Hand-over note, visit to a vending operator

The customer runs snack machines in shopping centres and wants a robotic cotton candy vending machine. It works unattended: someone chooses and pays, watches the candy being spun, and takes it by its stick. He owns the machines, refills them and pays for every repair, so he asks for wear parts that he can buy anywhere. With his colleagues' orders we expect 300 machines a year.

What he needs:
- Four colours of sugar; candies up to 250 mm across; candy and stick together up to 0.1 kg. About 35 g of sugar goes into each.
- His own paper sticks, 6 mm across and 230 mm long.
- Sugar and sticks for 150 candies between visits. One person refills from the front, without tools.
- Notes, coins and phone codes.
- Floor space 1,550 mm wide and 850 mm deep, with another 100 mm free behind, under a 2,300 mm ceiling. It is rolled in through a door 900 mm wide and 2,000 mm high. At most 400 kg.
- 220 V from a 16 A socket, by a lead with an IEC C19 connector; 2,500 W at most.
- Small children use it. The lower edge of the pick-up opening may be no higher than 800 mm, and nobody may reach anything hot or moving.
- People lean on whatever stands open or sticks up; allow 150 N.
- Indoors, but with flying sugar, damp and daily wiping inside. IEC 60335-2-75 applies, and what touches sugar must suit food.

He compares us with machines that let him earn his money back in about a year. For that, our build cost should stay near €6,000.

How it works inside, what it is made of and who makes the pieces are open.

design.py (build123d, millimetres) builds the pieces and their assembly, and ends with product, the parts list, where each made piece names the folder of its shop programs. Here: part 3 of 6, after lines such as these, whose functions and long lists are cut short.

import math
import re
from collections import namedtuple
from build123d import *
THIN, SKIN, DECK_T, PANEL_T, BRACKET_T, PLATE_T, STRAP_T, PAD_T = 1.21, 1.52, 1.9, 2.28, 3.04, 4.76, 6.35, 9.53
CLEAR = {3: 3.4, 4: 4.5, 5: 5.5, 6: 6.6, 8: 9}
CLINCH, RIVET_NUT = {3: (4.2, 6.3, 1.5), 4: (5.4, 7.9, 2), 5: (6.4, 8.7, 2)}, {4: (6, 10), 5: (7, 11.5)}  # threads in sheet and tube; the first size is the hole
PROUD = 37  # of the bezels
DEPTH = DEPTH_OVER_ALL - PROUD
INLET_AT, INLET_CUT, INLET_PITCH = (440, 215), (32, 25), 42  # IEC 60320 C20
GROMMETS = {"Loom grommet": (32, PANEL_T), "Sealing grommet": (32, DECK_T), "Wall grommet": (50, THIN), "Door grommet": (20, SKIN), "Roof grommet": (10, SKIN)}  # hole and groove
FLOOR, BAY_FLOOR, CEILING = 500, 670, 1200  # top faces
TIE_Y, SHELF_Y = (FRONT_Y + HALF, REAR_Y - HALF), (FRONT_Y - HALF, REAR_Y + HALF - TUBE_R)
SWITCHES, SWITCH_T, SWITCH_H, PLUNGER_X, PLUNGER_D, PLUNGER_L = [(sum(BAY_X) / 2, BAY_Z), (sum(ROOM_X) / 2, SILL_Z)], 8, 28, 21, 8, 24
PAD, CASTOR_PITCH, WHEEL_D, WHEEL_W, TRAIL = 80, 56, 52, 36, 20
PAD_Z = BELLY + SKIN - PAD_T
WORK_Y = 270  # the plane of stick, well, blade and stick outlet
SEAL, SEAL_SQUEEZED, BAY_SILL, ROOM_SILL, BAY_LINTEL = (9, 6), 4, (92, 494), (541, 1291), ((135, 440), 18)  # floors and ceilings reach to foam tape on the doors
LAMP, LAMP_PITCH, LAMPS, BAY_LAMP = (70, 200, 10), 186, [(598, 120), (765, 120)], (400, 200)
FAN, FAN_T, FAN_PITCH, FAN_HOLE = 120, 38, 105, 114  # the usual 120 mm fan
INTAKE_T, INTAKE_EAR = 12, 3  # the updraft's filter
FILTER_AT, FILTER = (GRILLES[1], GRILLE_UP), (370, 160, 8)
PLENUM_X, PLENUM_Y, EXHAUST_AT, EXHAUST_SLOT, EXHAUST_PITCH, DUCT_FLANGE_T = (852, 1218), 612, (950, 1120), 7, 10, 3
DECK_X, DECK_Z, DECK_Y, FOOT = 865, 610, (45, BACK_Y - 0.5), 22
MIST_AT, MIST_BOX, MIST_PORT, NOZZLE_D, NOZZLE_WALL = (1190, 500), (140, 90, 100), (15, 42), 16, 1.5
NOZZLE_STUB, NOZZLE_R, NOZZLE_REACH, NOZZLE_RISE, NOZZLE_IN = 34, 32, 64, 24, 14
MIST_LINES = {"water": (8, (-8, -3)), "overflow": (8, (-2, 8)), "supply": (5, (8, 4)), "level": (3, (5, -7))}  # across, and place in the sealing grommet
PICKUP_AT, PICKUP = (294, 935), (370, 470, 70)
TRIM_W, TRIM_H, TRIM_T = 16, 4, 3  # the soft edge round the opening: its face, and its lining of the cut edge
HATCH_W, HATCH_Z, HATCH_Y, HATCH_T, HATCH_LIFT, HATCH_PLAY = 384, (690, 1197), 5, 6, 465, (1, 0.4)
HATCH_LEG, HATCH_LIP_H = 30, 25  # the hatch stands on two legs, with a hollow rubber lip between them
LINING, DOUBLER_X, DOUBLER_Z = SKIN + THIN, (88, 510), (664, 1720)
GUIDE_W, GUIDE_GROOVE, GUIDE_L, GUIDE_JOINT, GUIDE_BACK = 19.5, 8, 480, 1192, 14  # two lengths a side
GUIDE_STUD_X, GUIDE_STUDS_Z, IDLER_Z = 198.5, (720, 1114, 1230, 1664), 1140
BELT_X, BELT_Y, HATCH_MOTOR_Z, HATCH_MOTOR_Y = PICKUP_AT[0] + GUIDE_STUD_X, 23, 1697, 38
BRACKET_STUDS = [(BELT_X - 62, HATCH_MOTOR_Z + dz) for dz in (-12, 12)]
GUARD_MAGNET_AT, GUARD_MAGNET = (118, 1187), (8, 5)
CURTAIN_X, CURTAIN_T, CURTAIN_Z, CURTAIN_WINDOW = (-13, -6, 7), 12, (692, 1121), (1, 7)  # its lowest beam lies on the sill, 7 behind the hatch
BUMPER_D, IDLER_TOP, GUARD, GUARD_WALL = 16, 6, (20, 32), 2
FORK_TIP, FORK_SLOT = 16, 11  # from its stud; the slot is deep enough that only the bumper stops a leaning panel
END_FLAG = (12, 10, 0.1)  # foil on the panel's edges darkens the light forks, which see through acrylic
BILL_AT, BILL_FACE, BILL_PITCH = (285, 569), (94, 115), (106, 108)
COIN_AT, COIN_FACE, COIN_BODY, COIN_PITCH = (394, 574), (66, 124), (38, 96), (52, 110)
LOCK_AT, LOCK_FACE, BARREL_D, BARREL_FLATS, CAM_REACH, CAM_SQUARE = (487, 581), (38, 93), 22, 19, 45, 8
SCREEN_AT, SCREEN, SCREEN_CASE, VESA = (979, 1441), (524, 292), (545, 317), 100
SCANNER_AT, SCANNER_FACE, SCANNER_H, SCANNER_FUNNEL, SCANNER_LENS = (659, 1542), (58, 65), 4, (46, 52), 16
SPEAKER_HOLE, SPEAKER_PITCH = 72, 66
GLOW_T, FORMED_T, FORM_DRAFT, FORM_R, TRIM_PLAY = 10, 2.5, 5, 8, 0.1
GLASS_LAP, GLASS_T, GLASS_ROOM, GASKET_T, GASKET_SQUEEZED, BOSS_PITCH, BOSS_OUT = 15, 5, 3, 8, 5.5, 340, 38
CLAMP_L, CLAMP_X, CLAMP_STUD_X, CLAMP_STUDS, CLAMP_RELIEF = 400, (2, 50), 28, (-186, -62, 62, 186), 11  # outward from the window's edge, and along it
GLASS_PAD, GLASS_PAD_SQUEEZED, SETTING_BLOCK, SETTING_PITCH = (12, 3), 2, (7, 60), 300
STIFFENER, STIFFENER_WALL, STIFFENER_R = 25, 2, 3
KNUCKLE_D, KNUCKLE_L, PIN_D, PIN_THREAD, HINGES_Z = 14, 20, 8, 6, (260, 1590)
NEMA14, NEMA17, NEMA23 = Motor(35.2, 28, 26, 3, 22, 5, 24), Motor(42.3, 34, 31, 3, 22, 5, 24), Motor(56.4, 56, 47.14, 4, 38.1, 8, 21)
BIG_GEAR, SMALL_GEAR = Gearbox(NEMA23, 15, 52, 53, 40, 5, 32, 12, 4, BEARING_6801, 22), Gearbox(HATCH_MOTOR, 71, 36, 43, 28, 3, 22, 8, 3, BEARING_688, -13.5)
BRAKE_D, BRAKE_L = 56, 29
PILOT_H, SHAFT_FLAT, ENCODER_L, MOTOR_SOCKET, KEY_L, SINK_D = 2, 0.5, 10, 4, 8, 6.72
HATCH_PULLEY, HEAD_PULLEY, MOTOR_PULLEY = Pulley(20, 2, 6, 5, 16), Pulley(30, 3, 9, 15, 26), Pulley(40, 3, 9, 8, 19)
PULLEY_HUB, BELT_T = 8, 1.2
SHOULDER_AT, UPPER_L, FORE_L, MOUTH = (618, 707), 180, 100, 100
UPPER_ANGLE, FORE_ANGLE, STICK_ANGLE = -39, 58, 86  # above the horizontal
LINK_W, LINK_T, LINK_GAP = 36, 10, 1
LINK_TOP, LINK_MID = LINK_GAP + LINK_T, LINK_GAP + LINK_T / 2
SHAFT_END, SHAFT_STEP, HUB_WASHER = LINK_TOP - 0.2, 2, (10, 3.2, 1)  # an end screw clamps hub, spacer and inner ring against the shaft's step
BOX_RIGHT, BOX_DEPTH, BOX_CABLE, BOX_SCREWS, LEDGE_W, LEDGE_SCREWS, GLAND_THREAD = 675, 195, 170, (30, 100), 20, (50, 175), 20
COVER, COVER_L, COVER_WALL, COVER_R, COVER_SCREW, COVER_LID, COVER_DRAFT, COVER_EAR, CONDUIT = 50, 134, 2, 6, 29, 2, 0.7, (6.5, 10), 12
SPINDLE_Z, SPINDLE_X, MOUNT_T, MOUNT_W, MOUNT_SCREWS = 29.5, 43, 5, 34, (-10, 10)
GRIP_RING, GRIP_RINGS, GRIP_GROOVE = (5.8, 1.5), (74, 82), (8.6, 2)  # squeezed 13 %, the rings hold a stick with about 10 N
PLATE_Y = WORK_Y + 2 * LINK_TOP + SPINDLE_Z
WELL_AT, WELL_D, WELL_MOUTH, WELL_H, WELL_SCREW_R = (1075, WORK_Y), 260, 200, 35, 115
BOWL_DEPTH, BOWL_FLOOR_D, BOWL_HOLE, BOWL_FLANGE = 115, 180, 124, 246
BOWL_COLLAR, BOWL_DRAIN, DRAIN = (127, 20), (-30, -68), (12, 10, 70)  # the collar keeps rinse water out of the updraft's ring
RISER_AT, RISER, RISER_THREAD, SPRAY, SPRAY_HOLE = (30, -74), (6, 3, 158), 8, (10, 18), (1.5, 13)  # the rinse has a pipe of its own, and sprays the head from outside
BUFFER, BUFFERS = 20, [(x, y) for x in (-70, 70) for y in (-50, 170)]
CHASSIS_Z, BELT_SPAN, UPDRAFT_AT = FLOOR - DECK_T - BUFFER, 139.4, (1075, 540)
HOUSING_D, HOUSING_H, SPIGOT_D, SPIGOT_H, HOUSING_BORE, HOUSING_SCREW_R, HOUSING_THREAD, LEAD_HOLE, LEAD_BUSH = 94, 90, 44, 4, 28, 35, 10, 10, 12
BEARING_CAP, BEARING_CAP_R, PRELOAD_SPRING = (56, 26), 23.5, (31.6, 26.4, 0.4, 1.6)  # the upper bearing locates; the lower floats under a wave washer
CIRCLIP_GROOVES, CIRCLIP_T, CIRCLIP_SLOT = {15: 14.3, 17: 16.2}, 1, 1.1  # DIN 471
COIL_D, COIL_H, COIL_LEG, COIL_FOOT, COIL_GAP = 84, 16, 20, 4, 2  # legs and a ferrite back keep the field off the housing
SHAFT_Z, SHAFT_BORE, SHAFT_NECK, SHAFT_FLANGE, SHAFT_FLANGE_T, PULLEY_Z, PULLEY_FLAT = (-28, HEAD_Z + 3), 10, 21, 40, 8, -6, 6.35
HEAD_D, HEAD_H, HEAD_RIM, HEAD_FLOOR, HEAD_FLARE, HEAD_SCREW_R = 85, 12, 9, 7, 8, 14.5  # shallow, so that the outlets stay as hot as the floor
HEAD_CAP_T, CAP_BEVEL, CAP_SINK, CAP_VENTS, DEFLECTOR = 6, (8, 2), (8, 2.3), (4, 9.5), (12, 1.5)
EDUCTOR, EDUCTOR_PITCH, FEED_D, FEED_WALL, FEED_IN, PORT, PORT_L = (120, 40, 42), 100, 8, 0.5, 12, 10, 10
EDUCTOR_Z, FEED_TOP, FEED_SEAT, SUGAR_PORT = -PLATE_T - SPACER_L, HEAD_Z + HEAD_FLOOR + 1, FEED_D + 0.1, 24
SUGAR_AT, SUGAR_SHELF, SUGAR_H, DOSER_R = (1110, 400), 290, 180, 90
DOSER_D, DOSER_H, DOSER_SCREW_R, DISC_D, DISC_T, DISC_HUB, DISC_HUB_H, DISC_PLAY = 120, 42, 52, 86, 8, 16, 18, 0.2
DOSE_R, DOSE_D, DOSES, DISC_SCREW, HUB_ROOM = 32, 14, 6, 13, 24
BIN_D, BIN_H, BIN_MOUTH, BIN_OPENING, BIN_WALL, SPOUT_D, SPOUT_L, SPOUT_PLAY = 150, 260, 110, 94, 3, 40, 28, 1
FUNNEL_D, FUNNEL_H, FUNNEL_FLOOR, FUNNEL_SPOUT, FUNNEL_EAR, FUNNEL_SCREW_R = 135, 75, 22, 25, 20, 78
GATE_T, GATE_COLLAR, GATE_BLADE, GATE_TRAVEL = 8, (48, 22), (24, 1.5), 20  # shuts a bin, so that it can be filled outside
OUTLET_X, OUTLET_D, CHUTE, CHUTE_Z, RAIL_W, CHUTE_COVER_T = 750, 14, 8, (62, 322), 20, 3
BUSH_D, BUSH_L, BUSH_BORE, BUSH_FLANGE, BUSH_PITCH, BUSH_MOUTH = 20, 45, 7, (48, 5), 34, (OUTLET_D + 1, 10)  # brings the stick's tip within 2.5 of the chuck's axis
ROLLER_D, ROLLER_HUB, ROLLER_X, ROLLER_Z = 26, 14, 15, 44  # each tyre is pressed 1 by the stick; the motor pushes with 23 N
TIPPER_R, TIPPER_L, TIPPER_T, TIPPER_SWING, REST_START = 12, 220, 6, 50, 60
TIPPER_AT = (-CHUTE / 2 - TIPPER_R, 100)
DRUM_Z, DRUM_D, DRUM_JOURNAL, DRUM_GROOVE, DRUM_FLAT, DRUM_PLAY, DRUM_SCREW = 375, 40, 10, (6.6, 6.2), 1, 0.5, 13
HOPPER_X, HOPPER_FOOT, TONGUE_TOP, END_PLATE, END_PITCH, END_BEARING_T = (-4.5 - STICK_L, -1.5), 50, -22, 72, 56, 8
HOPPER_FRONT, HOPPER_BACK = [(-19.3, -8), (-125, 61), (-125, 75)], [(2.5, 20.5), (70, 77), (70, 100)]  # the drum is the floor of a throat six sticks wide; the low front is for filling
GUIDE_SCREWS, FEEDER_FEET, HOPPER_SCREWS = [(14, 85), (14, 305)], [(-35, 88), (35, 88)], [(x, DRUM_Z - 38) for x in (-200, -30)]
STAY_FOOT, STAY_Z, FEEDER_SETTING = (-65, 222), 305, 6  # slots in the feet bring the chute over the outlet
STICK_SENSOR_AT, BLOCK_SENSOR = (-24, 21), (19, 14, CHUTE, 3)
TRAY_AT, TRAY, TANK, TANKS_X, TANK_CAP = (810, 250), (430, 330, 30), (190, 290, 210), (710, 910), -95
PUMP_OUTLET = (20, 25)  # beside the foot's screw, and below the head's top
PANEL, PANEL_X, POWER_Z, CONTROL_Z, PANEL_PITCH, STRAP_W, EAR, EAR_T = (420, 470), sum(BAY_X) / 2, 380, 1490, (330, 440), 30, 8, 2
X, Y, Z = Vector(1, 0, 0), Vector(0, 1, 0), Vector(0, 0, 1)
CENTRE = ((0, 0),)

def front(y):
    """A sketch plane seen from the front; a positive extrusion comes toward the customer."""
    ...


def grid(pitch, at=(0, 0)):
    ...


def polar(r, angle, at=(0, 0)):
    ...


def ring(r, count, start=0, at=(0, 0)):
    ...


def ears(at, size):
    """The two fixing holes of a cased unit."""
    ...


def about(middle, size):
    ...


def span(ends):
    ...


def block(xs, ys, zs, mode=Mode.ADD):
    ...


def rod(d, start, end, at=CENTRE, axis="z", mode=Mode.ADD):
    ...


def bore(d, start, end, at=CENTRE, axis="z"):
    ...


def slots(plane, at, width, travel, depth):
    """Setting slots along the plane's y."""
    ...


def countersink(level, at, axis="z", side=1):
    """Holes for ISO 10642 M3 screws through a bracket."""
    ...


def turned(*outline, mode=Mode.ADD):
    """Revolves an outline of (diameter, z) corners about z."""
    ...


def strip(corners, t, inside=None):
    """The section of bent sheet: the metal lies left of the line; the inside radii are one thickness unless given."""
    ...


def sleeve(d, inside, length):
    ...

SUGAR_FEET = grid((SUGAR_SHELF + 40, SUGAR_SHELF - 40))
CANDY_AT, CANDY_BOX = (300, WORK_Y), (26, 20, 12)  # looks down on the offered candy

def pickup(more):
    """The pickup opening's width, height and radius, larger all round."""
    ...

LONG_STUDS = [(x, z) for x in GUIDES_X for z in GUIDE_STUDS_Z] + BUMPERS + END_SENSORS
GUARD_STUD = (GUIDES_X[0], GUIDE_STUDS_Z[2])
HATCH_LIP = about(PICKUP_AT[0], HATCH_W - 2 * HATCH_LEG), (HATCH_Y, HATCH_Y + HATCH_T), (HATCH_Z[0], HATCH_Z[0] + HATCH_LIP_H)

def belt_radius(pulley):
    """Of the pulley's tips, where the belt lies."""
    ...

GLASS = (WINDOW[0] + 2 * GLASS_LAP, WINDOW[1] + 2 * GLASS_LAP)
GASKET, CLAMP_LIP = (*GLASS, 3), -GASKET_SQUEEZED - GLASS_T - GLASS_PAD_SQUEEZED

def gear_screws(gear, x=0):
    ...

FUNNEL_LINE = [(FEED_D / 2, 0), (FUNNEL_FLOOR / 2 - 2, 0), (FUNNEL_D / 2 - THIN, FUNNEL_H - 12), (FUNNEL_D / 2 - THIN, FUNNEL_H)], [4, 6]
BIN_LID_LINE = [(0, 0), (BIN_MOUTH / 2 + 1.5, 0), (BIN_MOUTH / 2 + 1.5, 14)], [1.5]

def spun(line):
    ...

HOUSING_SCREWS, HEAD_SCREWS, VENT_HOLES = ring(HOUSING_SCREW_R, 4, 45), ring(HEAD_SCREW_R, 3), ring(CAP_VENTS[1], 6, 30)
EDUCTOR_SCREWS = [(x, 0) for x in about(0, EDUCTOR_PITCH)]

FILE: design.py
def make_head_cap():
    """Its boss turns the sugar outward; the air that brought it leaves by the vents in the boss's lee."""
    with BuildPart() as part:
        turned((0, -DEFLECTOR[1]), (DEFLECTOR[0], -DEFLECTOR[1]), (DEFLECTOR[0], 0), (HEAD_D, 0), (HEAD_D, HEAD_CAP_T - CAP_BEVEL[1]), (HEAD_D - 2 * CAP_BEVEL[0], HEAD_CAP_T), (0, HEAD_CAP_T))
        with Locations(*[(*p, HEAD_CAP_T) for p in HEAD_SCREWS]):
            CounterBoreHole(CLEAR[4] / 2, CAP_SINK[0] / 2, CAP_SINK[1])
        bore(CAP_VENTS[0], 0, HEAD_CAP_T, VENT_HOLES)
    return part.part


def make_eductor():
    """An air jet from below draws sugar in at the side and blows it up the feed tube. This way stays dry."""
    w, d, h = EDUCTOR
    with BuildPart() as part:
        with BuildSketch():
            RectangleRounded(w, d, 4)
        extrude(amount=-h)
        bore(FEED_SEAT, -h, 0)
        bore(8.5, -h, -FEED_IN)
        bore(PORT, -h, PORT_L + 1 - h)
        bore(8.5, 0, d / 2, [(0, -SUGAR_PORT)], "y")
        bore(PORT, d / 2 - PORT_L - 1, d / 2, [(0, -SUGAR_PORT)], "y")
        bore(CLEAR[4], -h, 0, EDUCTOR_SCREWS)
    return part.part


def make_feed_tube():
    return sleeve(FEED_D, FEED_D - 2 * FEED_WALL, FEED_TOP - EDUCTOR_Z + FEED_IN)

# ---------------------------------------------------------------- sugar dosers
DOSER_ANGLES = (45, 135, 225, 315)
DOSER_SCREWS = ring(DOSER_SCREW_R, 3, 60)
FUNNEL_SCREWS = ring(FUNNEL_SCREW_R, 2)


def on_shelf(points):
    """Points about a doser's axis, for all four, on the sugar shelf."""
    return [polar(y, a + 90, polar(DOSER_R + x, a)) for a in DOSER_ANGLES for x, y in points]


def make_sugar_shelf():
    leg, foot = SUGAR_SHELF / 2 - BRACKET_T, SUGAR_SHELF / 2 + 32
    with BuildPart() as part:
        line = [(-foot, -SUGAR_H), (-leg, -SUGAR_H), (-leg, -BRACKET_T), (leg, -BRACKET_T), (leg, -SUGAR_H), (foot, -SUGAR_H)]
        extrude(Plane.XZ * strip(line, BRACKET_T, [4] * 4), SUGAR_SHELF / 2, both=True)
        for d, points in ((NEMA17.pilot + 0.3, CENTRE), (DOSE_D + 1, [(-DOSE_R, 0)]), (3, DOSER_SCREWS)):
            bore(d, -BRACKET_T, 0, on_shelf(points))
        bore(3, -BRACKET_T, 0, FUNNEL_SCREWS)
        bore(5, -BRACKET_T, 0, ring(12, 6))  # lets in the air that carries the sugar down the hose
        countersink(0, on_shelf(grid(NEMA17.pitch)))
        bore(CLEAR[5], -SUGAR_H, BRACKET_T - SUGAR_H, SUGAR_FEET)
    return part.part


def make_funnel():
    with BuildPart() as part:
        spun(FUNNEL_LINE)
    return part.part


def make_funnel_ear():
    """Two thumb screws hold the funnel, so that it comes out for washing."""
    with BuildPart() as part:
        with BuildSketch():
            with Locations((FUNNEL_SCREW_R / 2, 0)):
                SlotCenterToCenter(FUNNEL_SCREW_R, FUNNEL_EAR)
            Circle(FUNNEL_D / 2, mode=Mode.SUBTRACT)
        extrude(amount=-BRACKET_T)
        bore(CLEAR[3], -BRACKET_T, 0, FUNNEL_SCREWS[:1])
    return part.part


def make_funnel_spout():
    return sleeve(FEED_D, FEED_D - 2 * FEED_WALL, FUNNEL_SPOUT)


def make_metering_disc():
    """Each pocket carries a gram of sugar from the bin to the funnel."""
    with BuildPart() as part:
        rod(DISC_D, DISC_PLAY, DISC_T)
        rod(DISC_HUB, DISC_T, DISC_HUB_H)
        bore(NEMA17.shaft, 0, DISC_HUB_H)
        bore(DOSE_D, 0, DISC_T, ring(DOSE_R, DOSES))
        bore(3, 0, DISC_HUB, [(0, DISC_SCREW)], "y")
    return part.part


def make_doser_body():
    with BuildPart() as part:
        rod(DOSER_D, 0, DOSER_H)
        bore(DISC_D + 1, 0, DISC_T + DISC_PLAY)
        bore(DISC_HUB + 2, 0, HUB_ROOM)
        bore(DOSE_D, 0, DOSER_H, [(DOSE_R, 0)])
        bore(SPOUT_D + SPOUT_PLAY, DOSER_H - SPOUT_L, DOSER_H, [(DOSE_R, 0)])
        bore(CLEAR[3], 0, DOSER_H, DOSER_SCREWS)
    return part.part


def bin_line():
    """The bin's outside, as (radius, z), and its corner radii."""
    return [(0, 0), (SPOUT_D / 2, 0), (SPOUT_D / 2, SPOUT_L + 6), (BIN_D / 2, 95), (BIN_D / 2, BIN_H - 40), (BIN_MOUTH / 2, BIN_H - 22), (BIN_MOUTH / 2, BIN_H), (0, BIN_H)], [3, 12, 25, 15, 6, 3]


def make_sugar_bin():
    """Holds 2.5 kg. It is rotationally moulded, since a blown wall would thin out above the narrow spout."""
    corners, radii = bin_line()
    with BuildPart() as part:
        revolve(Plane.XZ * strip(corners, BIN_WALL, radii), Axis.Z)
        bore(DOSE_D + 4, 0, BIN_WALL)
        bore(BIN_OPENING, BIN_H - BIN_WALL, BIN_H)
    return part.part


def make_bin_lid():
    with BuildPart() as part:
        spun(BIN_LID_LINE)
    return part.part


# ---------------------------------------------------------------- stick feeder
FEEDER_FACES = CHUTE / 2, CHUTE / 2 + BRACKET_T
SLEEVE_X = HOPPER_X[0] - PLATE_T, HOPPER_X[1] + PLATE_T
STAY_SCREWS = [(x, STAY_Z) for x in about(STAY_FOOT[0], 16)]


def under_tipper(distance, below):
    """A place along the tipper as it lies back."""
    return polar(below, TIPPER_SWING + 180, polar(distance, TIPPER_SWING + 90, TIPPER_AT))


REST_SCREWS = [under_tipper(distance, RAIL_W / 2) for distance in (REST_START + 15, TIPPER_L - 15)]
CHUTE_SCREWS = GUIDE_SCREWS + REST_SCREWS


def chute_outline(bottom, half):
    """Both walls of the chute; a tongue rises between the hopper's ends to the drum."""
    top, left, right = DRUM_Z + TONGUE_TOP, HOPPER_X[0] + 1.5, HOPPER_X[1] - 1.5
    return [(-half - 6, bottom), (half, bottom), (half, CHUTE_Z[1]), (right, CHUTE_Z[1]), (right, top), (left, top), (left, under_tipper(TIPPER_L, RAIL_W)[1]), (-half - 6, TIPPER_AT[1] - 25)]


def make_feeder_plate():
    with BuildPart() as part:
        with BuildSketch(front(FEEDER_FACES[1])):
            Polygon(*chute_outline(12, 48), align=None)
        extrude(amount=BRACKET_T)
        extrude(Plane.YZ.offset(-54) * strip([(CHUTE / 2, 12), (CHUTE / 2, 0), (FEEDER_FEET[0][1] + 12, 0)], BRACKET_T, [4]), 102, X)
        for at in ((ROLLER_X, ROLLER_Z), TIPPER_AT):
            bore(NEMA17.pilot + 0.3, *FEEDER_FACES, [at], "y")
            countersink(CHUTE / 2, grid(NEMA17.pitch, at), "y", -1)
        bore(PIN_THREAD, *FEEDER_FACES, [(-ROLLER_X, ROLLER_Z)], "y")
        bore(3, *FEEDER_FACES, [*CHUTE_SCREWS, *HOPPER_SCREWS, *STAY_SCREWS, STICK_SENSOR_AT], "y")
        slots(Plane.XY, FEEDER_FEET, CLEAR[5], FEEDER_SETTING, BRACKET_T)
    return part.part


def make_feeder_stay():
    (x, y), back = STAY_FOOT, FEEDER_FACES[1]
    with BuildPart() as part:
        extrude(Plane.YZ.offset(x) * strip([(back, STAY_Z + 10), (back, STAY_Z - 20), (y - 24, 0), (y + 14, 0)], BRACKET_T, [4, 4]), STRAP_W / 2, both=True)
        bore(CLEAR[3], back, back + BRACKET_T, STAY_SCREWS, "y")
        slots(Plane.XY, [STAY_FOOT], CLEAR[5], FEEDER_SETTING, BRACKET_T)
    return part.part


def chute_piece(outline, y, t, screws):
    with BuildPart() as part:
        with BuildSketch(front(y)):
            Polygon(*outline, align=None)
        extrude(amount=t)
        bore(CLEAR[3], y - t, y, screws, "y")
        bore(NEMA17.shaft + 3, y - t, y, [TIPPER_AT], "y")
    return part.part


def make_stick_guide():
    near, far = CHUTE / 2, CHUTE / 2 + RAIL_W
    return chute_piece([(near, CHUTE_Z[0]), (far, CHUTE_Z[0]), (far, CHUTE_Z[1]), (near, CHUTE_Z[1])], CHUTE / 2, CHUTE, CHUTE_SCREWS[:2])


def tipper_blank():
    faces = about(CHUTE / 2, TIPPER_T)
    with BuildPart() as part:
        rod(2 * TIPPER_R, *faces)
        block((0, TIPPER_L), (-TIPPER_R, 0), faces)
        fillet(part.edges().filter_by(Axis.Z).group_by(Axis.X)[-1], 4)
    return part.part


def make_stick_tipper():
    """Catches the falling stick and stands it up against the guide, where it drops into the rollers. x runs along it."""
    with BuildPart() as part:
        add(tipper_blank())
        bore(NEMA17.shaft, 0, CHUTE)
        bore(3, 0, TIPPER_R, [(0, CHUTE / 2)], "y")
    return part.part


def make_tipper_rest():
    outline = [under_tipper(*p) for p in ((REST_START, 0), (TIPPER_L, 0), (TIPPER_L, RAIL_W), (REST_START, RAIL_W))]
    return chute_piece(outline, CHUTE / 2, CHUTE, REST_SCREWS)


def make_chute_cover():
    return chute_piece(chute_outline(CHUTE_Z[0], CHUTE / 2 + RAIL_W), -CHUTE / 2, CHUTE_COVER_T, CHUTE_SCREWS)


def make_outlet_bush():
    (flange, t), (mouth, cone) = BUSH_FLANGE, BUSH_MOUTH
    with BuildPart() as part:
        turned((mouth, 0), (flange, 0), (flange, -t), (BUSH_D, -t), (BUSH_D, 2 - BUSH_L), (BUSH_D - 4, -BUSH_L), (BUSH_BORE, -BUSH_L), (BUSH_BORE, -cone))
        bore(CLEAR[5], -t, 0, ring(BUSH_PITCH / 2, 2))
    return part.part


# The hopper's pieces have their origin on the drum's axis.
DRUM_ROOM = DRUM_D / 2 + DRUM_PLAY


def make_drum_sleeve():
    """Keeps the stick in the drum's groove, from the drum's back down to the chute."""
    outer = DRUM_ROOM + THIN
    with BuildPart() as part:
        with BuildSketch(Plane.YZ.offset(HOPPER_X[0])):
            Circle(outer)
            Circle(DRUM_ROOM, mode=Mode.SUBTRACT)
            Polygon((0, 0), polar(2 * outer, math.degrees(math.asin(CHUTE / 2 / DRUM_ROOM)) - 90), (2 * outer, 0), align=None, mode=Mode.INTERSECT)
            with Locations((DRUM_ROOM, 0)):
                Rectangle(THIN, 30, align=Align.MIN)
        extrude(amount=span(HOPPER_X))
    return part.part


def make_hopper_end():
    half, (near, knee), (far, rise) = END_PLATE / 2, HOPPER_FRONT[1], HOPPER_BACK[1]
    with BuildPart() as part:
        with BuildSketch(Plane.YZ):
            Polygon((half, -HOPPER_FOOT), (half, half), (far + 4, rise - 6), (far + 4, HOPPER_BACK[2][1]), (0, HOPPER_BACK[2][1]), (near - 5, HOPPER_FRONT[2][1] + 4), (near - 5, knee - 6),
                    (-half, -6), (-half, -HOPPER_FOOT), align=None)
            Circle(DRUM_ROOM, mode=Mode.SUBTRACT)
            Rectangle(CHUTE, HOPPER_FOOT, align=(Align.CENTER, Align.MAX), mode=Mode.SUBTRACT)
        extrude(amount=PLATE_T)
        bore(4, 0, PLATE_T, grid(END_PITCH), "x")
    return part.part


def hopper_wall(line):
    with BuildPart() as part:
        extrude(Plane.YZ.offset(HOPPER_X[0]) * strip(line, THIN), span(HOPPER_X), X)
    return part.part


def make_hopper_side():
    return hopper_wall(HOPPER_FRONT)


def make_hopper_back():
    """Its edge ploughs the other sticks off the drum."""
    return hopper_wall(HOPPER_BACK)


def make_hopper_strap():
    faces = FEEDER_FACES[1], FEEDER_FACES[1] + BRACKET_T
    with BuildPart() as part:
        block(HOPPER_X, faces, (-HOPPER_FOOT, TONGUE_TOP))
        bore(CLEAR[3], *faces, [(x, z - DRUM_Z) for x, z in HOPPER_SCREWS], "y")
    return part.part


def end_plate(t, centre):
    with BuildSketch() as blank:
        RectangleRounded(END_PLATE, END_PLATE, 5)
    extrude(blank.sketch, t)
    bore(centre, 0, t)
    bore(CLEAR[4], 0, t, grid(END_PITCH))


def make_drum_motor_plate():
    with BuildPart() as part:
        end_plate(BRACKET_T, NEMA17.pilot + 0.3)
        countersink(BRACKET_T, grid(NEMA17.pitch))
    return part.part


def make_drum_bearing():
    with BuildPart() as part:
        end_plate(END_BEARING_T, DRUM_JOURNAL)
    return part.part


DRUM_L = span(SLEEVE_X) - 1


def make_stick_drum():
    """z runs from the motor's end; the groove takes one stick a turn, and two flats shake the pile."""
    with BuildPart() as part:
        rod(DRUM_D, 0, DRUM_L)
        rod(DRUM_JOURNAL - 0.1, DRUM_L, DRUM_L + END_BEARING_T)
        chamfer(part.edges().sort_by(Axis.Z)[-1], 0.5)
        bore(NEMA17.shaft, 0, NEMA17.reach)
        bore(NEMA17.shaft - 0.2, 0, NEMA17.reach + 1)
        block(about(0, DRUM_GROOVE[0]), (-DRUM_D, DRUM_GROOVE[1] - DRUM_D / 2), (0, DRUM_L), Mode.SUBTRACT)
        for x in about(0, DRUM_D):
            block(about(x, 2 * DRUM_FLAT), about(0, DRUM_D), (0, DRUM_L), Mode.SUBTRACT)
        bore(4, 0, DRUM_D, [(0, DRUM_SCREW)], "y")
    return part.part


# ---------------------------------------------------------------- bought parts
HEADS = {"ISO4762": {3: (5.5, 3, 2.5), 4: (7, 4, 3), 5: (8.5, 5, 4), 6: (10, 6, 5), 8: (13, 8, 6)},  # across, high, key
         "ISO7380": {3: (5.7, 1.65, 2), 4: (7.6, 2.2, 2.5), 5: (9.5, 2.75, 3), 6: (10.5, 3.3, 4)},
         "TAPPING": {2.9: (5.5, 2.4, 2), 4.2: (8, 3.5, 3), 4.8: (9.1, 4, 3)}}
SCREW_NECKS = {4: (3, 2), 8: (6.25, 2.8)}  # of shoulder screws: across and long


def screw_size(standard):
    return [float(v) for v in re.search(r"([\d.]+)x([\d.]+)", standard).groups()]


def hexagon(flats, low, high, mode=Mode.ADD):
    with BuildSketch(Plane.XY.offset(low)) as shape:
        RegularPolygon(flats / 2, 6, major_radius=False)
    extrude(shape.sketch, high - low, mode=mode)


def make_screw(standard):
    family, (d, length) = standard.split()[0], screw_size(standard)
    tip = [(0.2 * d, -length), (d, 0.8 * d - length)] if family == "TAPPING" else [(0.77 * d, -length), (d, 0.12 * d - length)]
    if family == "ISO4026":
        head, top, key = [(d, 0)], 0, d / 2
    elif family == "ISO10642":
        head, top, key = [(d, (d - SINK_D) / 2), (SINK_D, 0)], 0, 2
    else:
        across, top, key = HEADS[family][d]
        crown = [(across, 0.9 * top), (0.9 * across, top)] if family == "ISO4762" else [(across, 0.2 * top), (0.85 * across, 0.6 * top), (0.5 * across, top)]
        head = [(d, 0), (across, 0), *crown]
    with BuildPart() as part:
        turned((0, -length), *tip, *head, (0, top))
        hexagon(key, top - 0.4 * d, top, Mode.SUBTRACT)
    return part.part


def make_nut(d, flats, height):
    with BuildPart() as part:
        hexagon(flats, 0, height)
        bore(d, 0, height)
    return part.part


def make_clinch_nut(d):
    shank, across, height = CLINCH[d]
    with BuildPart() as part:
        turned((d, -0.9), (shank, -0.9), (shank, 0), (across, 0), (across, height), (d, height))
    return part.part


def make_rivet_nut(d):
    """Without its thin head and the bulge behind the wall"""
    return sleeve(RIVET_NUT[d][0], d, RIVET_NUT[d][1])


def make_stud(length):
    with BuildPart() as part:
        rod(4, 0, length)
    return part.part


def make_shoulder_screw():
    with BuildPart() as part:
        rod(PIN_THREAD, -9.5, 0)
        rod(PIN_D, 0, KNUCKLE_L)
        rod(13, KNUCKLE_L, KNUCKLE_L + 5.5)
        hexagon(4, KNUCKLE_L + 2, KNUCKLE_L + 5.5, Mode.SUBTRACT)
    return part.part


def make_guide_screw(size):
    """A short shoulder screw, for a slotted bar."""
    d, length, thread, thread_l, head, head_h = size
    top, relief, neck = length + head_h, d / 5, SCREW_NECKS[thread]
    with BuildPart() as part:
        rod(head, length, top)
        chamfer(part.edges().group_by(Axis.Z)[-1], 0.04 * head)
        hexagon(d / 2, top - head_h / 2, top, Mode.SUBTRACT)
        rod(0.94 * d, length - relief, length)  # grinding relief
        rod(d, 0, length - relief)
        chamfer(part.edges().group_by(Axis.Z)[0], 0.03 * d)
        rod(neck[0], -neck[1], 0)
        rod(thread, -thread_l, -neck[1])
        chamfer(part.edges().group_by(Axis.Z)[0], thread / 10)
    return part.part


def make_thumb_screw():
    with BuildPart() as part:
        turned((0, -8), (3, -8), (3, 0), (6, 0), (6, 5), (12, 5), (12, 7.5), (0, 7.5))
    return part.part


def make_circlip(size):
    inner = CIRCLIP_GROOVES[size] / 2
    with BuildPart() as part:
        with BuildSketch():
            with Locations((0, 0.45)):
                Circle(inner + 1.8)
            with Locations((0, -inner)):
                RectangleRounded(10, 6.5, 1)
            Circle(inner, mode=Mode.SUBTRACT)
            Rectangle(3.3, size, align=(Align.CENTER, Align.MAX), mode=Mode.SUBTRACT)
        extrude(amount=-CIRCLIP_T)
        bore(1.7, -CIRCLIP_T, 0, [(x, -inner - 1.5) for x in about(0, 6.6)])
    return part.part


def make_preload_spring():
    outside, inside, t, high = PRELOAD_SPRING
    waves = [Edge.make_spline([(*polar(d / 2, a), (high - t) * (1 + math.cos(math.radians(3 * a))) / 2) for a in range(0, 360, 10)], periodic=True) for d in (inside, outside)]
    with BuildPart() as part:
        extrude(Face.make_surface_from_curves(*waves), t, Z)
    return part.part


def make_inner_ring(size):
    d, outside, width = size
    return sleeve(d + 0.32 * (outside - d), d, width)


def make_outer_ring(size):
    d, outside, width = size
    return sleeve(outside, d + 0.32 * (outside - d) + 0.4, width)


def make_grip_ring():
    with BuildPart() as part:
        Torus(sum(GRIP_RING) / 2, GRIP_RING[1] / 2)
    return part.part


def make_pin(d, length):
    with BuildPart() as part:
        rod(d, 0, length)
    return part.part


def make_key(gear):
    with BuildPart() as part:
        with BuildSketch(Plane.YZ.offset(gear.shaft / 2 - 0.6 * gear.key)), Locations((0, LINK_MID)):
            if gear is BIG_GEAR:
                Rectangle(gear.key, LINK_T)  # the shoulder's cap keeps it in
            else:
                SlotOverall(KEY_L, gear.key, 90)
        extrude(amount=gear.key)
    return part.part


def make_motor(m, flange=True):
    """Stator and end caps; the flange is on z = 0 and the shaft points to +z."""
    with BuildPart() as part:
        for levels, corner in (((-m.length, -m.length + 8), 0.11), ((-m.length + 8, -7), 0.16), ((-7, 0), 0.11)):
            with BuildSketch(Plane.XY.offset(levels[0])) as section:
                Rectangle(m.side, m.side)
                chamfer(section.vertices(), min(corner * m.side, 40 * corner))
            extrude(amount=span(levels))
        if flange:
            rod(m.pilot - 0.04, 0, PILOT_H)
            bore(m.thread, -1.5 * m.thread, 0, grid(m.pitch))
        if flange and m.side == NEMA17.side:
            block(about(0, 14), about(0, 6), (-m.length - MOTOR_SOCKET, -m.length))  # keyed socket
        bore(0.6 * m.side + 0.6, 8 - m.length, -7)
        bore(m.shaft + 0.1, 2 - m.length, PILOT_H)
    return part.part


def make_rotor(m, sun=False):
    with BuildPart() as part:
        rod(0.6 * m.side, 8.1 - m.length, -7.1)
        rod(m.shaft, 2.5 - m.length, 12 if sun else m.reach)
        if not sun:
            block(about(0, m.shaft), (m.shaft / 2 - SHAFT_FLAT, m.shaft), (4, m.reach), Mode.SUBTRACT)
    return part.part


def make_gearbox(g):
    """The ring housing; its face is on z = 0."""
    with BuildPart() as part:
        rod(g.d, -g.length, 0)
        rod(g.pilot - 0.04, 0, PILOT_H - 0.1)
        bore(0.75 * g.d, -g.length, -10)
        bore(g.shaft + SHAFT_STEP + 0.1, -10, PILOT_H)
        bore(g.thread, -8, 0, gear_screws(g))
    return part.part


def make_gear_output(g):
    """Planet carrier and keyed shaft, in the joint's frame."""
    back = -LINK_T - g.length
    with BuildPart() as part:
        rod(0.75 * g.d - 1, back + 3, -LINK_T - 10.1)
        rod(g.shaft + SHAFT_STEP, -LINK_T - 10.1, PILOT_H - LINK_T)
        rod(g.shaft, PILOT_H - LINK_T, SHAFT_END)
        chamfer(part.edges().sort_by(Axis.Z)[-1], 0.4)
        bore(g.motor.shaft + 1, back, back + 13)
        add(make_key(g), mode=Mode.SUBTRACT)
        bore(g.key, LINK_GAP, SHAFT_END)  # end thread, as large as the key is wide
    return part.part


def make_hub_spacer(g):
    """From the support bearing's inner ring to the hub, in the joint's frame."""
    levels = PILOT_H - LINK_T + g.bearing[2], LINK_GAP
    with BuildPart() as part:
        rod(g.shaft + SHAFT_STEP, *levels)
        bore(g.shaft + 0.1, *levels)
    return part.part


def make_brake():
    """On the motor's rear shaft; its disc and springs aren't drawn"""
    with BuildPart() as part:
        rod(BRAKE_D, -BRAKE_L, 0)
        chamfer(part.edges().sort_by(Axis.Z)[0], 1)
    return part.part


def make_encoder(m):
    with BuildPart() as part:
        rod(0.75 * m.side, -ENCODER_L, 0)
        block(about(0, 14), (-13, -7), (-ENCODER_L - MOTOR_SOCKET, -ENCODER_L))  # keyed socket, plugged from behind
    return part.part


def make_pulley(p, thread):
    """The hub's end is on z = 0; the teeth are drawn as their tip circle"""
    tips, start = 2 * belt_radius(p), PULLEY_HUB
    with BuildPart() as part:
        rod(p.hub, 0, start - 1)
        rod(tips + 5, start - 1, start)
        rod(tips, start, start + p.width + 1)
        rod(tips + 5, start + p.width + 1, start + p.width + 2)
        bore(p.bore, 0, start + p.width + 2)
        bore(thread, 0, p.hub, [(0, PULLEY_HUB / 2)], "y")
    return part.part


def make_belt(first, second, centres):
    """Round pulleys at the origin and along +y."""
    with BuildPart() as part:
        with BuildSketch():
            for grow, mode in ((BELT_T, Mode.ADD), (0, Mode.SUBTRACT)):
                a, b = belt_radius(first) + grow, belt_radius(second) + grow
                lean = math.degrees(math.asin((a - b) / centres))
                with BuildLine():
                    low = ThreePointArc(polar(a, 180 - lean), (0, -a), polar(a, lean))
                    high = ThreePointArc(polar(b, lean, (0, centres)), (0, centres + b), polar(b, 180 - lean, (0, centres)))
                    Line(low @ 1, high @ 0)
                    Line(high @ 1, low @ 0)
                make_face(mode=mode)
        extrude(amount=first.width / 2, both=True)
    return part.part


def make_idler_hub():
    with BuildPart() as part:
        turned((4.2, GUIDE_BACK - BELT_Y), (9, GUIDE_BACK - BELT_Y), (9, -4.6), (7, -4.6), (7, 4.6), (9, 4.6), (9, IDLER_TOP), (4.2, IDLER_TOP))
    return part.part


def make_idler():
    tips = 2 * belt_radius(HATCH_PULLEY)
    with BuildPart() as part:
        turned((7.1, -4.5), (tips + 5, -4.5), (tips + 5, -3.5), (tips, -3.5), (tips, 3.5), (tips + 5, 3.5), (tips + 5, 4.5), (7.1, 4.5))
    return part.part


def make_roller(hole, length, thread=0):
    with BuildPart() as part:
        rod(ROLLER_HUB, 0.5 if thread else 0.1, length)
        bore(hole, 0, length)
        if thread:
            bore(thread, 0, ROLLER_HUB / 2, [(0, 12)], "y")
    return part.part


def make_castor_plate():
    with BuildPart() as part:
        with BuildSketch():
            RectangleRounded(72, 72, 7)
        extrude(amount=-3)
        rod(48, -10, -3)
        rod(12, -14.1, -10)  # king pin
        rod(20, -16, -14.1)
        bore(CLEAR[6], -3, 0, grid(CASTOR_PITCH))
    return part.part


AXLE = (TRAIL, WHEEL_D / 2 - PAD_Z)


def make_castor_fork():
    half = WHEEL_W / 2 + 0.5
    with BuildPart() as part:
        with BuildSketch(Plane.XZ):
            Polygon((-24, -10.05), (-24, -18), (TRAIL - 9, AXLE[1] - 8), (TRAIL + 10, AXLE[1] - 8), (TRAIL + 14, -10.05), align=None)
        extrude(amount=half + 3, both=True)
        block((-30, 60), (-half, half), (-PAD_Z, -14), Mode.SUBTRACT)
        block((TRAIL + 10, TRAIL + 36), (-13, 13), (-16, -13))  # brake pedal
        rod(8, -half - 6, half + 6, [AXLE], "y")
        bore(12.1, -15, -10)
    return part.part


def make_castor_wheel():
    with BuildPart() as part:
        rod(WHEEL_D, -WHEEL_W / 2, WHEEL_W / 2, [AXLE], "y")
        fillet(part.edges().filter_by(GeomType.CIRCLE), 5)
        bore(8.1, -WHEEL_W, WHEEL_W, [AXLE], "y")
    return part.part


def cased(size, hole):
    w, h, depth = size
    block(about(0, w), about(0, h), (0, depth))
    block(about(0, w + 4 * EAR - 4), about(0, min(h, 24)), (0, EAR_T))
    bore(hole, 0, EAR_T, ears((0, 0), size))


def make_unit(size, hole=CLEAR[4]):
    """A cased electrical unit on two ears, with a step for its terminals and cooling slots."""
    w, h, depth = size
    with BuildPart() as part:
        cased(size, hole)
        if h > 40:
            block(about(0, w - 6), (-h / 2, 10 - h / 2), (0.7 * depth, depth), Mode.SUBTRACT)
            with Locations((0, 6, depth)), GridLocations(12, 0, max(1, int(w / 12) - 1), 1):
                Box(4, h - 26, 2, mode=Mode.SUBTRACT)
    return part.part


def make_stop_button():
    with BuildPart() as part:
        turned((0, 0), (22, 0), (22, 14), (40, 14), (40, 22), (28, 27), (0, 27))
    return part.part


def make_pump(size, stub=6):
    """A motor and a diaphragm head on a foot."""
    w, d, h = size
    with BuildPart() as part:
        cased((w, d, 6), CLEAR[4])
        block((w / 6, w / 2), about(0, d), (6, h))
        rod(stub, h, h + 12, [(w / 3, 0)])  # inlet, and outlet
        rod(stub, w / 2, w / 2 + 12, [(PUMP_OUTLET[0], h - PUMP_OUTLET[1])], "x")
        rod(0.8 * d, -w / 2, w / 6, [(0, 0.4 * d + 4)], "x")
    return part.part


def make_humidifier():
    with BuildPart() as part:
        cased(MIST_BOX, CLEAR[4])
        fillet(part.faces().sort_by(Axis.Z)[-1].edges(), 5)
        bore(NOZZLE_D + 0.2, -MIST_BOX[1] / 2, NOZZLE_IN - MIST_BOX[1] / 2, [MIST_PORT], "y")
    return part.part


def make_tank():
    w, d, h = TANK
    with BuildPart() as part:
        block(about(0, w), about(0, d), (0, h))
        fillet(part.edges(), 22)
        rod(50, h, h + 18, [(0, TANK_CAP)])
        with BuildPart(mode=Mode.SUBTRACT) as room:
            block(about(0, w - 4), about(0, d - 4), (2, h - 2))
            fillet(room.edges(), 20)
        bore(32, h - 3, h + 18, [(0, TANK_CAP)])
    return part.part


def make_fan_frame():
    with BuildPart() as part:
        with BuildSketch():
            RectangleRounded(FAN, FAN, 6)
            Circle(FAN_HOLE / 2, mode=Mode.SUBTRACT)
        extrude(amount=FAN_T)
        with BuildSketch():
            Circle(22)
            Rectangle(FAN - 2, 5)
            Rectangle(5, FAN - 2)
        extrude(amount=3)
        rod(8, 3, 33.2)
        rod(12, 33.2, 35)
        bore(3.8, 0, FAN_T, grid(FAN_PITCH))
    return part.part


def make_fan_rotor():
    with BuildPart() as part:
        rod(44, 3.2, 33)
        with PolarLocations(37, 7), Locations(Location((0, 0, 19), (40, 0, 0))):
            Box(35, 28, 1.5)
        bore(8.1, 0, FAN_T)
    return part.part


def make_lamp():
    w, length, h = LAMP
    with BuildPart() as part:
        block(about(0, w), about(0, length - 28), (0, h))
        chamfer(part.faces().sort_by(Axis.Z)[-1].edges(), 4)
        block(about(0, w - 22), about(0, length - 50), (h - 1.5, h), Mode.SUBTRACT)  # the diffuser lies in a frame
        block(about(0, w), about(0, length), (0, EAR_T))
        bore(CLEAR[3], 0, EAR_T, [(0, y) for y in about(0, LAMP_PITCH)])
    return part.part


def make_filter():
    """Two fields in a frame with a crossbar; the mesh is drawn as slots"""
    w, h, t = FILTER
    with BuildPart() as part:
        cased(FILTER, CLEAR[3])
        with BuildSketch(Plane.XY.offset(t)), GridLocations(0, h / 2 - 4, 1, 2):
            Rectangle(w - 20, h / 2 - 14)
        extrude(amount=-2, mode=Mode.SUBTRACT)
        with BuildSketch(), GridLocations(0, h / 2 - 4, 1, 2), GridLocations(0, 6, 1, 11):
            Rectangle(w - 24, 4)
        extrude(amount=t, mode=Mode.SUBTRACT)
    return part.part


def make_intake_filter():
    """A mat in a round frame on the fan's flange; the mat is drawn as slots"""
    with BuildPart() as part:
        with BuildSketch():
            RectangleRounded(FAN, FAN, 6)
        extrude(amount=INTAKE_EAR)
        rod(FAN - 1, 0, INTAKE_T)
        with BuildSketch():
            with GridLocations(0, 6, 1, 18):
                Rectangle(FAN, 4.5)
            Circle(FAN_HOLE / 2, mode=Mode.INTERSECT)
        extrude(amount=INTAKE_T, mode=Mode.SUBTRACT)
    return part.part


def make_exhaust_duct():
    """From the fan to the rear panel's grille."""
    long = DEPTH - SKIN - PLENUM_Y - THIN - FAN_T
    with BuildPart() as part:
        with BuildSketch():
            RectangleRounded(FAN, FAN, 6)
        extrude(amount=DUCT_FLANGE_T)
        rod(FAN_HOLE + 4, 0, long)
        bore(FAN_HOLE, 0, long)
        bore(CLEAR[3], 0, DUCT_FLANGE_T, grid(FAN_PITCH))
    return part.part


def make_gate_body():
    """Its spigot stands in the doser, and its collar is clamped on the bin's spout."""
    (collar, high), (width, t) = GATE_COLLAR, GATE_BLADE
    with BuildPart() as part:
        turned((DOSE_D + 4, -SPOUT_L), (SPOUT_D - 2, -SPOUT_L), (SPOUT_D, 1 - SPOUT_L), (SPOUT_D, 0), (collar, 0), (collar, GATE_T + high), (SPOUT_D, GATE_T + high), (SPOUT_D, GATE_T), (DOSE_D + 4, GATE_T))
        block(about(0, collar), about(0, collar), (0, GATE_T))
        block(about(0, 10), (collar / 2 - 2, collar / 2 + 8), (GATE_T + high - 12, GATE_T + high))  # the clamp's toggle
        bore(DOSE_D + 4, 0, GATE_T)
        block(about(0, collar), about(0, width + 0.2), about(GATE_T / 2, t + 0.1), Mode.SUBTRACT)
    return part.part


def make_gate_slide():
    """Drawn open; its turned-up ends stop on the body."""
    half, (width, t) = GATE_COLLAR[0] / 2, GATE_BLADE
    with BuildPart() as part:
        block((-half - t, half + GATE_TRAVEL + t), about(0, width), (GATE_T / 2 - t / 2, GATE_T + 6))
        block((-half, half + GATE_TRAVEL), about(0, width), (GATE_T / 2 + t / 2, GATE_T + 6), Mode.SUBTRACT)
        bore(DOSE_D + 2, 0, GATE_T)
    return part.part


def make_buffer():
    with BuildPart() as part:
        rod(BUFFER, 0, BUFFER)
        bore(6, 0, 7)
        bore(6, BUFFER - 7, BUFFER)
    return part.part


def make_coil():
    """Its screws sit at the bottom of hollow legs, below the ferrite."""
    top = COIL_LEG + COIL_H
    with BuildPart() as part:
        rod(COIL_D, COIL_LEG, top)
        rod(12, 0, COIL_LEG, HOUSING_SCREWS)
        bore(SHAFT_FLANGE + 4, COIL_LEG, top)
        with Locations(*[(*p, top) for p in HOUSING_SCREWS]):
            CounterBoreHole(CLEAR[4] / 2, 4, top - COIL_FOOT)
    return part.part


def make_barb(passage, jet=0, hose=8):
    """Its shoulder is on z = 0 and its thread points to -z."""
    with BuildPart() as part:
        hexagon(14, 0, 5)
        turned((0, -PORT_L - jet), (4, -PORT_L - jet), (4, 1 - PORT_L), (0, 1 - PORT_L))
        turned((0, -PORT_L), (PORT, -PORT_L), (PORT, 5), (hose, 5), (hose, 16), (hose + 1, 16), (hose, 22), (0, 22))
        bore(passage, -PORT_L - jet, 22)
    return part.part


def make_grommet(name):
    hole, groove = GROMMETS[name]
    with BuildPart() as part:
        turned((hole - 4, 2), (hole + 5, 2), (hole + 5, 0), (hole, 0), (hole, -groove), (hole + 1.6, -groove), (hole - 1, -groove - 2.5), (hole - 4, -groove - 2.5))
    return part.part


def make_sealing_grommet():
    """Its web grips each of the humidifier's hoses and cables."""
    hole, groove = GROMMETS["Sealing grommet"]
    with BuildPart() as part:
        add(make_grommet("Sealing grommet"))
        rod(hole - 2, -groove, 2)
        for d, at in MIST_LINES.values():
            bore(d, -groove, 2, [at])
    return part.part


def make_spray_nozzle():
    """A cap on the riser's thread; it sprays along +x."""
    (flats, height), (d, z) = SPRAY, SPRAY_HOLE
    with BuildPart() as part:
        with BuildSketch():
            RegularPolygon(flats / 2, 6, major_radius=False, rotation=30)
        extrude(amount=height)
        bore(RISER[0], 0, RISER_THREAD)
        bore(RISER[1], 0, z + d)
        bore(d, 0, flats, [(0, z)], "x")
    return part.part


def make_lead_bush():
    with BuildPart() as part:
        turned((LEAD_HOLE, -1), (LEAD_BUSH + 6, -1), (LEAD_BUSH + 6, 0), (LEAD_BUSH, 0), (LEAD_BUSH, PLATE_T - 0.1), (LEAD_HOLE, PLATE_T - 0.1))
    return part.part


def make_conduit_gland():
    with BuildPart() as part:
        hexagon(24, 0, 4)
        rod(GLAND_THREAD, -9, 0)
        rod(19, 4, 22)
        bore(CONDUIT + 0.4, -9, 22)
    return part.part


# Door units: z = 0 is the door's outer face, and z points to the customer.
def make_pickup_trim():
    """A hollow rubber profile that shuts a contact wherever it is pressed; drawn solid"""
    with BuildPart() as part:
        with BuildSketch():
            RectangleRounded(*pickup(TRIM_W))
            RectangleRounded(*PICKUP, mode=Mode.SUBTRACT)
        extrude(amount=TRIM_H)
        fillet(part.faces().sort_by(Axis.Z)[-1].edges(), TRIM_T)
        with BuildSketch():
            RectangleRounded(*pickup(TRIM_T))
            RectangleRounded(*PICKUP, mode=Mode.SUBTRACT)
        extrude(amount=-LINING)
    return part.part

def make_bill_acceptor():
    w, h = BILL_FACE
    with BuildPart() as part:
        block(about(0, w), about(0, h), (-LINING, 15))
        fillet(part.edges().filter_by(Axis.Z), 4)
        block(about(0, w - 14), (h / 2 - 26, h / 2 - 14), (3, 15), Mode.SUBTRACT)  # mouth
        block(about(0, 120), about(0, 124), (-LINING - 3, -LINING))
        block(about(0, 86), (-170, 55), (-130, -LINING - 3))  # reader and stacker
        bore(CLEAR[4], -LINING - 3, 0, grid(BILL_PITCH))
    return part.part


def make_coin_acceptor():
    with BuildPart() as part:
        with BuildSketch():
            RectangleRounded(*COIN_FACE, 5)
        extrude(amount=3)
        block(about(0, COIN_BODY[0]), about(0, COIN_BODY[1]), (-125, 0))
        with BuildSketch(Plane.XY.offset(3)), Locations((0, 30)):
            RectangleRounded(36, 46, 12)
        extrude(amount=3)
        block(about(0, 3), (15, 46), (-10, 6), Mode.SUBTRACT)  # coin slot
        block((-18, 20), (-12, 3), (1, 3), Mode.SUBTRACT)
        block(about(0, 5), (-48, -20), (-10, 3), Mode.SUBTRACT)  # return
        rod(16, 3, 12, [(0, -45)])
        bore(CLEAR[4], 0, 3, grid(COIN_PITCH))
    return part.part


def make_lock_case():
    with BuildPart() as part:
        with BuildSketch():
            RectangleRounded(*LOCK_FACE, 3)
        extrude(amount=6)
        block(about(0, 28), (-41, -18), (4, 6), Mode.SUBTRACT)  # finger recess
        with BuildSketch(Plane.XY.offset(6)), Locations((0, 13)):  # seam round the flap
            RectangleRounded(28, 57, 2)
            RectangleRounded(26, 55, 1, mode=Mode.SUBTRACT)
        extrude(amount=-1.5, mode=Mode.SUBTRACT)
        with BuildSketch():
            Circle(BARREL_D / 2)
            Rectangle(BARREL_FLATS, BARREL_D + 1, mode=Mode.INTERSECT)
        extrude(amount=-20)
        rod(18, 2.1 - TIE_Y[0], -20)
        bore(12.1, -TIE_Y[0], 6)
        bore(18.2, 3, 6)
    return part.part


def make_lock_plug():
    back = -TIE_Y[0]
    with BuildPart() as part:
        turned((0, back), (16, back), (16, back + 2), (12, back + 2), (12, 3.1), (18, 3.1), (18, 6), (0, 6))
        block(about(0, CAM_SQUARE), about(0, CAM_SQUARE), (back - PLATE_T + 0.2, back))
        block(about(0, 2), about(0, 9), (-6, 6), Mode.SUBTRACT)
        bore(5, back - PLATE_T, back + 9)
    return part.part


def make_scanner():
    with BuildPart() as part:
        with BuildSketch():
            RectangleRounded(*SCANNER_FACE, 3)
        extrude(amount=SCANNER_H)
        rod(BARREL_D, -20, 0)
        with BuildSketch(Plane.XY.offset(SCANNER_H)):  # a four-sided funnel down to the lens
            Rectangle(*SCANNER_FUNNEL)
        with BuildSketch(Plane.XY.offset(0.8)):
            Rectangle(SCANNER_LENS + 1, SCANNER_LENS + 1)
        loft(mode=Mode.SUBTRACT)
        bore(SCANNER_LENS, -4, SCANNER_H)
    return part.part


def make_touchscreen():
    """Its glass lies behind the bezel's face, and its computer reaches back to the strap."""
    back = -SKIN - STIFFENER
    with BuildPart() as part:
        block(about(0, SCREEN_CASE[0]), about(0, SCREEN_CASE[1]), (-4, PROUD - FORMED_T - 0.5))
        block(about(0, 260), about(0, 190), (back, -4))
        bore(4, back, back + 10, grid(VESA))
    return part.part


def make_glass():
    with BuildPart() as part:
        block(about(0, GLASS[0]), about(0, GLASS[1]), (-GLASS_T, 0))
    return part.part


def make_seal(xs):
    """Foam tape, drawn free."""
    with BuildPart() as part:
        block(xs, (0, SEAL[1]), about(0, SEAL[0]))
    return part.part


def make_glass_pad():
    """Foam tape on a clamp's lip, drawn free."""
    with BuildPart() as part:
        block((CLAMP_X[0], CLAMP_X[0] + GLASS_PAD[0]), about(0, CLAMP_L), (CLAMP_LIP, CLAMP_LIP + GLASS_PAD[1]))
    return part.part


def make_setting_block():
    """On a clamp's web. The lower two carry the pane, and the others keep its edges off the steel when the door swings."""
    with BuildPart() as part:
        block((GLASS_LAP, GLASS_LAP + GLASS_ROOM), about(0, SETTING_BLOCK[1]), (CLAMP_LIP + SKIN, CLAMP_LIP + SKIN + SETTING_BLOCK[0]))
    return part.part


def make_hatch_lip():
    xs, ys, zs = HATCH_LIP
    with BuildPart() as part:
        block(xs, ys, zs)
        fillet(part.edges().filter_by(Axis.X).group_by(Axis.Z)[0], 2.5)
        slots(Plane.YZ.offset(xs[0]), [(sum(ys) / 2, sum(zs) / 2)], HATCH_T - 2, HATCH_LIP_H - HATCH_T - 1, span(xs))
    return part.part


def make_speaker():
    with BuildPart() as part:
        with BuildSketch():
            RectangleRounded(80, 80, 7)
        extrude(amount=-3)
        turned((0, -3), (74, -3), (44, -20), (52, -20), (52, -34), (0, -34))
        turned((0, 0), (68, 0), (22, -14), (0, -10), mode=Mode.SUBTRACT)
        bore(CLEAR[4], -3, 0, grid(SPEAKER_PITCH))
    return part.part


def make_end_sensor():
    """A light fork on a stud; the hatch's edge enters it from +y."""
    with BuildPart() as part:
        block(about(0, 14), (-7, FORK_TIP), (-GUIDE_BACK, -LINING))
        block(about(0, 14), (FORK_TIP - FORK_SLOT, FORK_TIP), (-HATCH_Y - HATCH_T - 1, 1 - HATCH_Y), Mode.SUBTRACT)
        bore(CLEAR[4], -GUIDE_BACK, 0)
    return part.part


def make_end_flag():
    with BuildPart() as part:
        block(about(0, END_FLAG[0]), about(0, END_FLAG[1]), (0, END_FLAG[2]))
    return part.part


def make_sensor(reach, width, height, thread):
    """A block sensor on one screw, looking along +x."""
    with BuildPart() as part:
        block((-width / 2, reach), about(0, width), (0, height))
        fillet(part.edges().filter_by(Axis.Z), 2)
        bore(CLEAR[thread], 0, height)
    return part.part


def make_door_switch():
    with BuildPart() as part:
        add(make_sensor(PLUNGER_X + 11, 22, SWITCH_T, 5))
        block(about(PLUNGER_X, 18), about(0, 22), (SWITCH_T, SWITCH_H))
        bore(PLUNGER_D + 0.1, SWITCH_T, SWITCH_H, [(PLUNGER_X, 0)])
    return part.part


def make_guard_switch():
    """A two-channel magnetic switch on a guide's stud, behind the shut panel's magnet."""
    (x, z), (u, v) = GUARD_STUD, GUARD_MAGNET_AT
    with BuildPart() as part:
        block((x - 7, u + 9), (GUIDE_BACK, GUIDE_BACK + EAR_T), (v - 9, z + 8))
        block(about(u, 18), (GUIDE_BACK, GUIDE_BACK + 8), (v - 9, z + 8))
        bore(CLEAR[4], GUIDE_BACK, GUIDE_BACK + EAR_T, [GUARD_STUD], "y")
    return part.part


def make_curtain_bar():
    """Sender or receiver, on two studs of a hatch guide, either way up; its window looks along -x, across the opening."""
    (face, step, back), long = CURTAIN_X, span(CURTAIN_Z)
    holes = [abs(z - sum(CURTAIN_Z) / 2) for z in GUIDE_STUDS_Z[:2]]
    with BuildPart() as part:
        block((face, back), (0, EAR_T), about(0, long))
        block((face, step), (0, CURTAIN_T), about(0, long))
        block((face, back), (0, CURTAIN_T), about(0, 2 * min(holes) - 18))
        block((face, face + 0.5), CURTAIN_WINDOW, about(0, long - 8), Mode.SUBTRACT)
        bore(CLEAR[4], 0, EAR_T, [(0, side * z) for z in holes for side in (-1, 1)], "y")
    return part.part


def make_candy_sensor():
    with BuildPart() as part:
        cased(CANDY_BOX, CLEAR[3])
        bore(10, CANDY_BOX[2] - 1, CANDY_BOX[2])  # lens
    return part.part


def make_inlet():
    w, h = INLET_CUT
    with BuildPart() as part:
        with BuildSketch():
            RectangleRounded(INLET_PITCH + 11, h + 8, 6)
        extrude(amount=3)
        with BuildSketch():
            RectangleRounded(w - 0.5, h - 0.5, 2)
        extrude(amount=-22)
        block(about(0, w - 4), about(0, h - 4), (-17, 3), Mode.SUBTRACT)
        for x, y in ((-6.5, -4), (6.5, -4), (0, 4)):
            block(about(x, 5), about(y, 2), (-17, -3))
        bore(CLEAR[3], 0, 3, [(x, 0) for x in about(0, INLET_PITCH)])
    return part.part


def make_aerial():
    with BuildPart() as part:
        turned((0, 0), (24, 0), (22, 4), (5, 7), (4, 32), (0, 32))
    return part.part


# ---------------------------------------------------------------- placing
HERE, FLIP, OVER = Location(), Rot(180, 0, 0), Rot(0, 180, 0)
FACING = Plane.XZ.location  # x right, y up, z toward the customer


def flat(points, z, frame=HERE, turn=HERE):
    return [frame * Pos(*p, z) * turn for p in points]


def ahead(points, y, frame=HERE, turn=HERE):
    """Places by (x, z) that look toward the customer."""
    return flat(points, -y, frame * FACING, turn)


def behind(points, y, frame=HERE):
    return ahead(points, y, frame, OVER)


def beside(points, x, frame=HERE, turn=HERE):
    """Places by (y, z) that look to the right."""
    return flat(points, x, frame * Plane.YZ.location, turn)


def radial(frame, z, r):
    """The place of a set screw whose top is r from a frame's axis, on its +y side."""
    return frame * Pos(0, r, z) * Rot(-90, 0, 0)


def each(frames, points, z, turn=HERE):
    return [place for frame in frames for place in flat(points, z, frame, turn)]


def both_panels(*places):
    """Places at the hatch, and the same at the shutter."""
    return [*places, *[SHUTTER * place for place in places]]


def panel_nuts(frame, raised):
    """On the studs of guides, stops, idler and drive; the raised ones hold a sensor's ear too."""
    return [*behind([p for p in LONG_STUDS if p not in raised], GUIDE_BACK, frame), *behind(raised, GUIDE_BACK + EAR_T, frame),
            *behind([(BELT_X, IDLER_Z)], BELT_Y + IDLER_TOP + GUARD_WALL, frame), *behind(BRACKET_STUDS, LINING + PANEL_T, frame)]


SHOULDER = ahead([SHOULDER_AT], PLATE_Y)[0]
UPPER = SHOULDER * Rot(0, 0, UPPER_ANGLE)
ELBOW = UPPER * Pos(UPPER_L, 0, LINK_TOP)
FORE = ELBOW * Rot(0, 0, FORE_ANGLE - UPPER_ANGLE)
WRIST = FORE * Pos(FORE_L, 0, LINK_TOP)
HAND = WRIST * Rot(0, 0, STICK_ANGLE - FORE_ANGLE)
SPINDLE = beside([(0, SPINDLE_Z)], 0, HAND)[0]
SMALL_JOINTS, SMALL_HUBS, CARRIERS, CARRIED = [ELBOW, WRIST], [FORE, HAND], ["upper link", "forearm"], ["forearm", "hand"]
GEARS = [BIG_GEAR, SMALL_GEAR, SMALL_GEAR]
SPINNER, BOWL = Pos(*WELL_AT, CHASSIS_Z), Pos(*WELL_AT, DECK_Z + WELL_H - THIN - BOWL_DEPTH)
HEAD_DRIVE = SPINNER * Pos(0, BELT_SPAN, 0) * OVER
RINSE = BOWL * Pos(*RISER_AT, -THIN - DRAIN[2])
SPRAYER = RINSE * Pos(0, 0, RISER[2] - RISER_THREAD + 1) * Rot(0, 0, math.degrees(math.atan2(-RISER_AT[1], -RISER_AT[0])))
SUGAR = Pos(*SUGAR_AT, CEILING + SUGAR_H)
DOSERS, DISCS = [SUGAR * Rot(0, 0, a) * Pos(DOSER_R, 0, 0) for a in DOSER_ANGLES], [f"doser {k}" for k in (1, 2, 3, 4)]
FEEDER, FEEDS = Pos(OUTLET_X, WORK_Y, CEILING), ["tipper", "stick drum"]
HOPPER = FEEDER * Pos(0, 0, DRUM_Z)
DRUM_DRIVE = beside(CENTRE, SLEEVE_X[1] + BRACKET_T, HOPPER, OVER)[0]
DRUM = DRUM_DRIVE * Pos(0, 0, BRACKET_T + 0.5)
ROLLER, PINCH = ahead([(ROLLER_X, ROLLER_Z), (-ROLLER_X, ROLLER_Z)], CHUTE / 2, FEEDER)
TIPPER_DRIVE = ahead([TIPPER_AT], CHUTE / 2, FEEDER)[0]
TIPPER = TIPPER_DRIVE * Rot(0, 0, 90 + TIPPER_SWING)
HATCH_DRIVE = ahead([(BELT_X, HATCH_MOTOR_Z)], HATCH_MOTOR_Y)[0]
STICK_SENSOR = ahead([STICK_SENSOR_AT], CHUTE / 2, FEEDER)[0]
HATCH_WHEEL = ahead([(BELT_X, HATCH_MOTOR_Z)], BELT_Y + PULLEY_HUB + HATCH_PULLEY.width / 2 + 0.5)[0]
IDLER, LOCK = ahead([(BELT_X, IDLER_Z)], BELT_Y)[0], ahead([LOCK_AT], 0)[0]
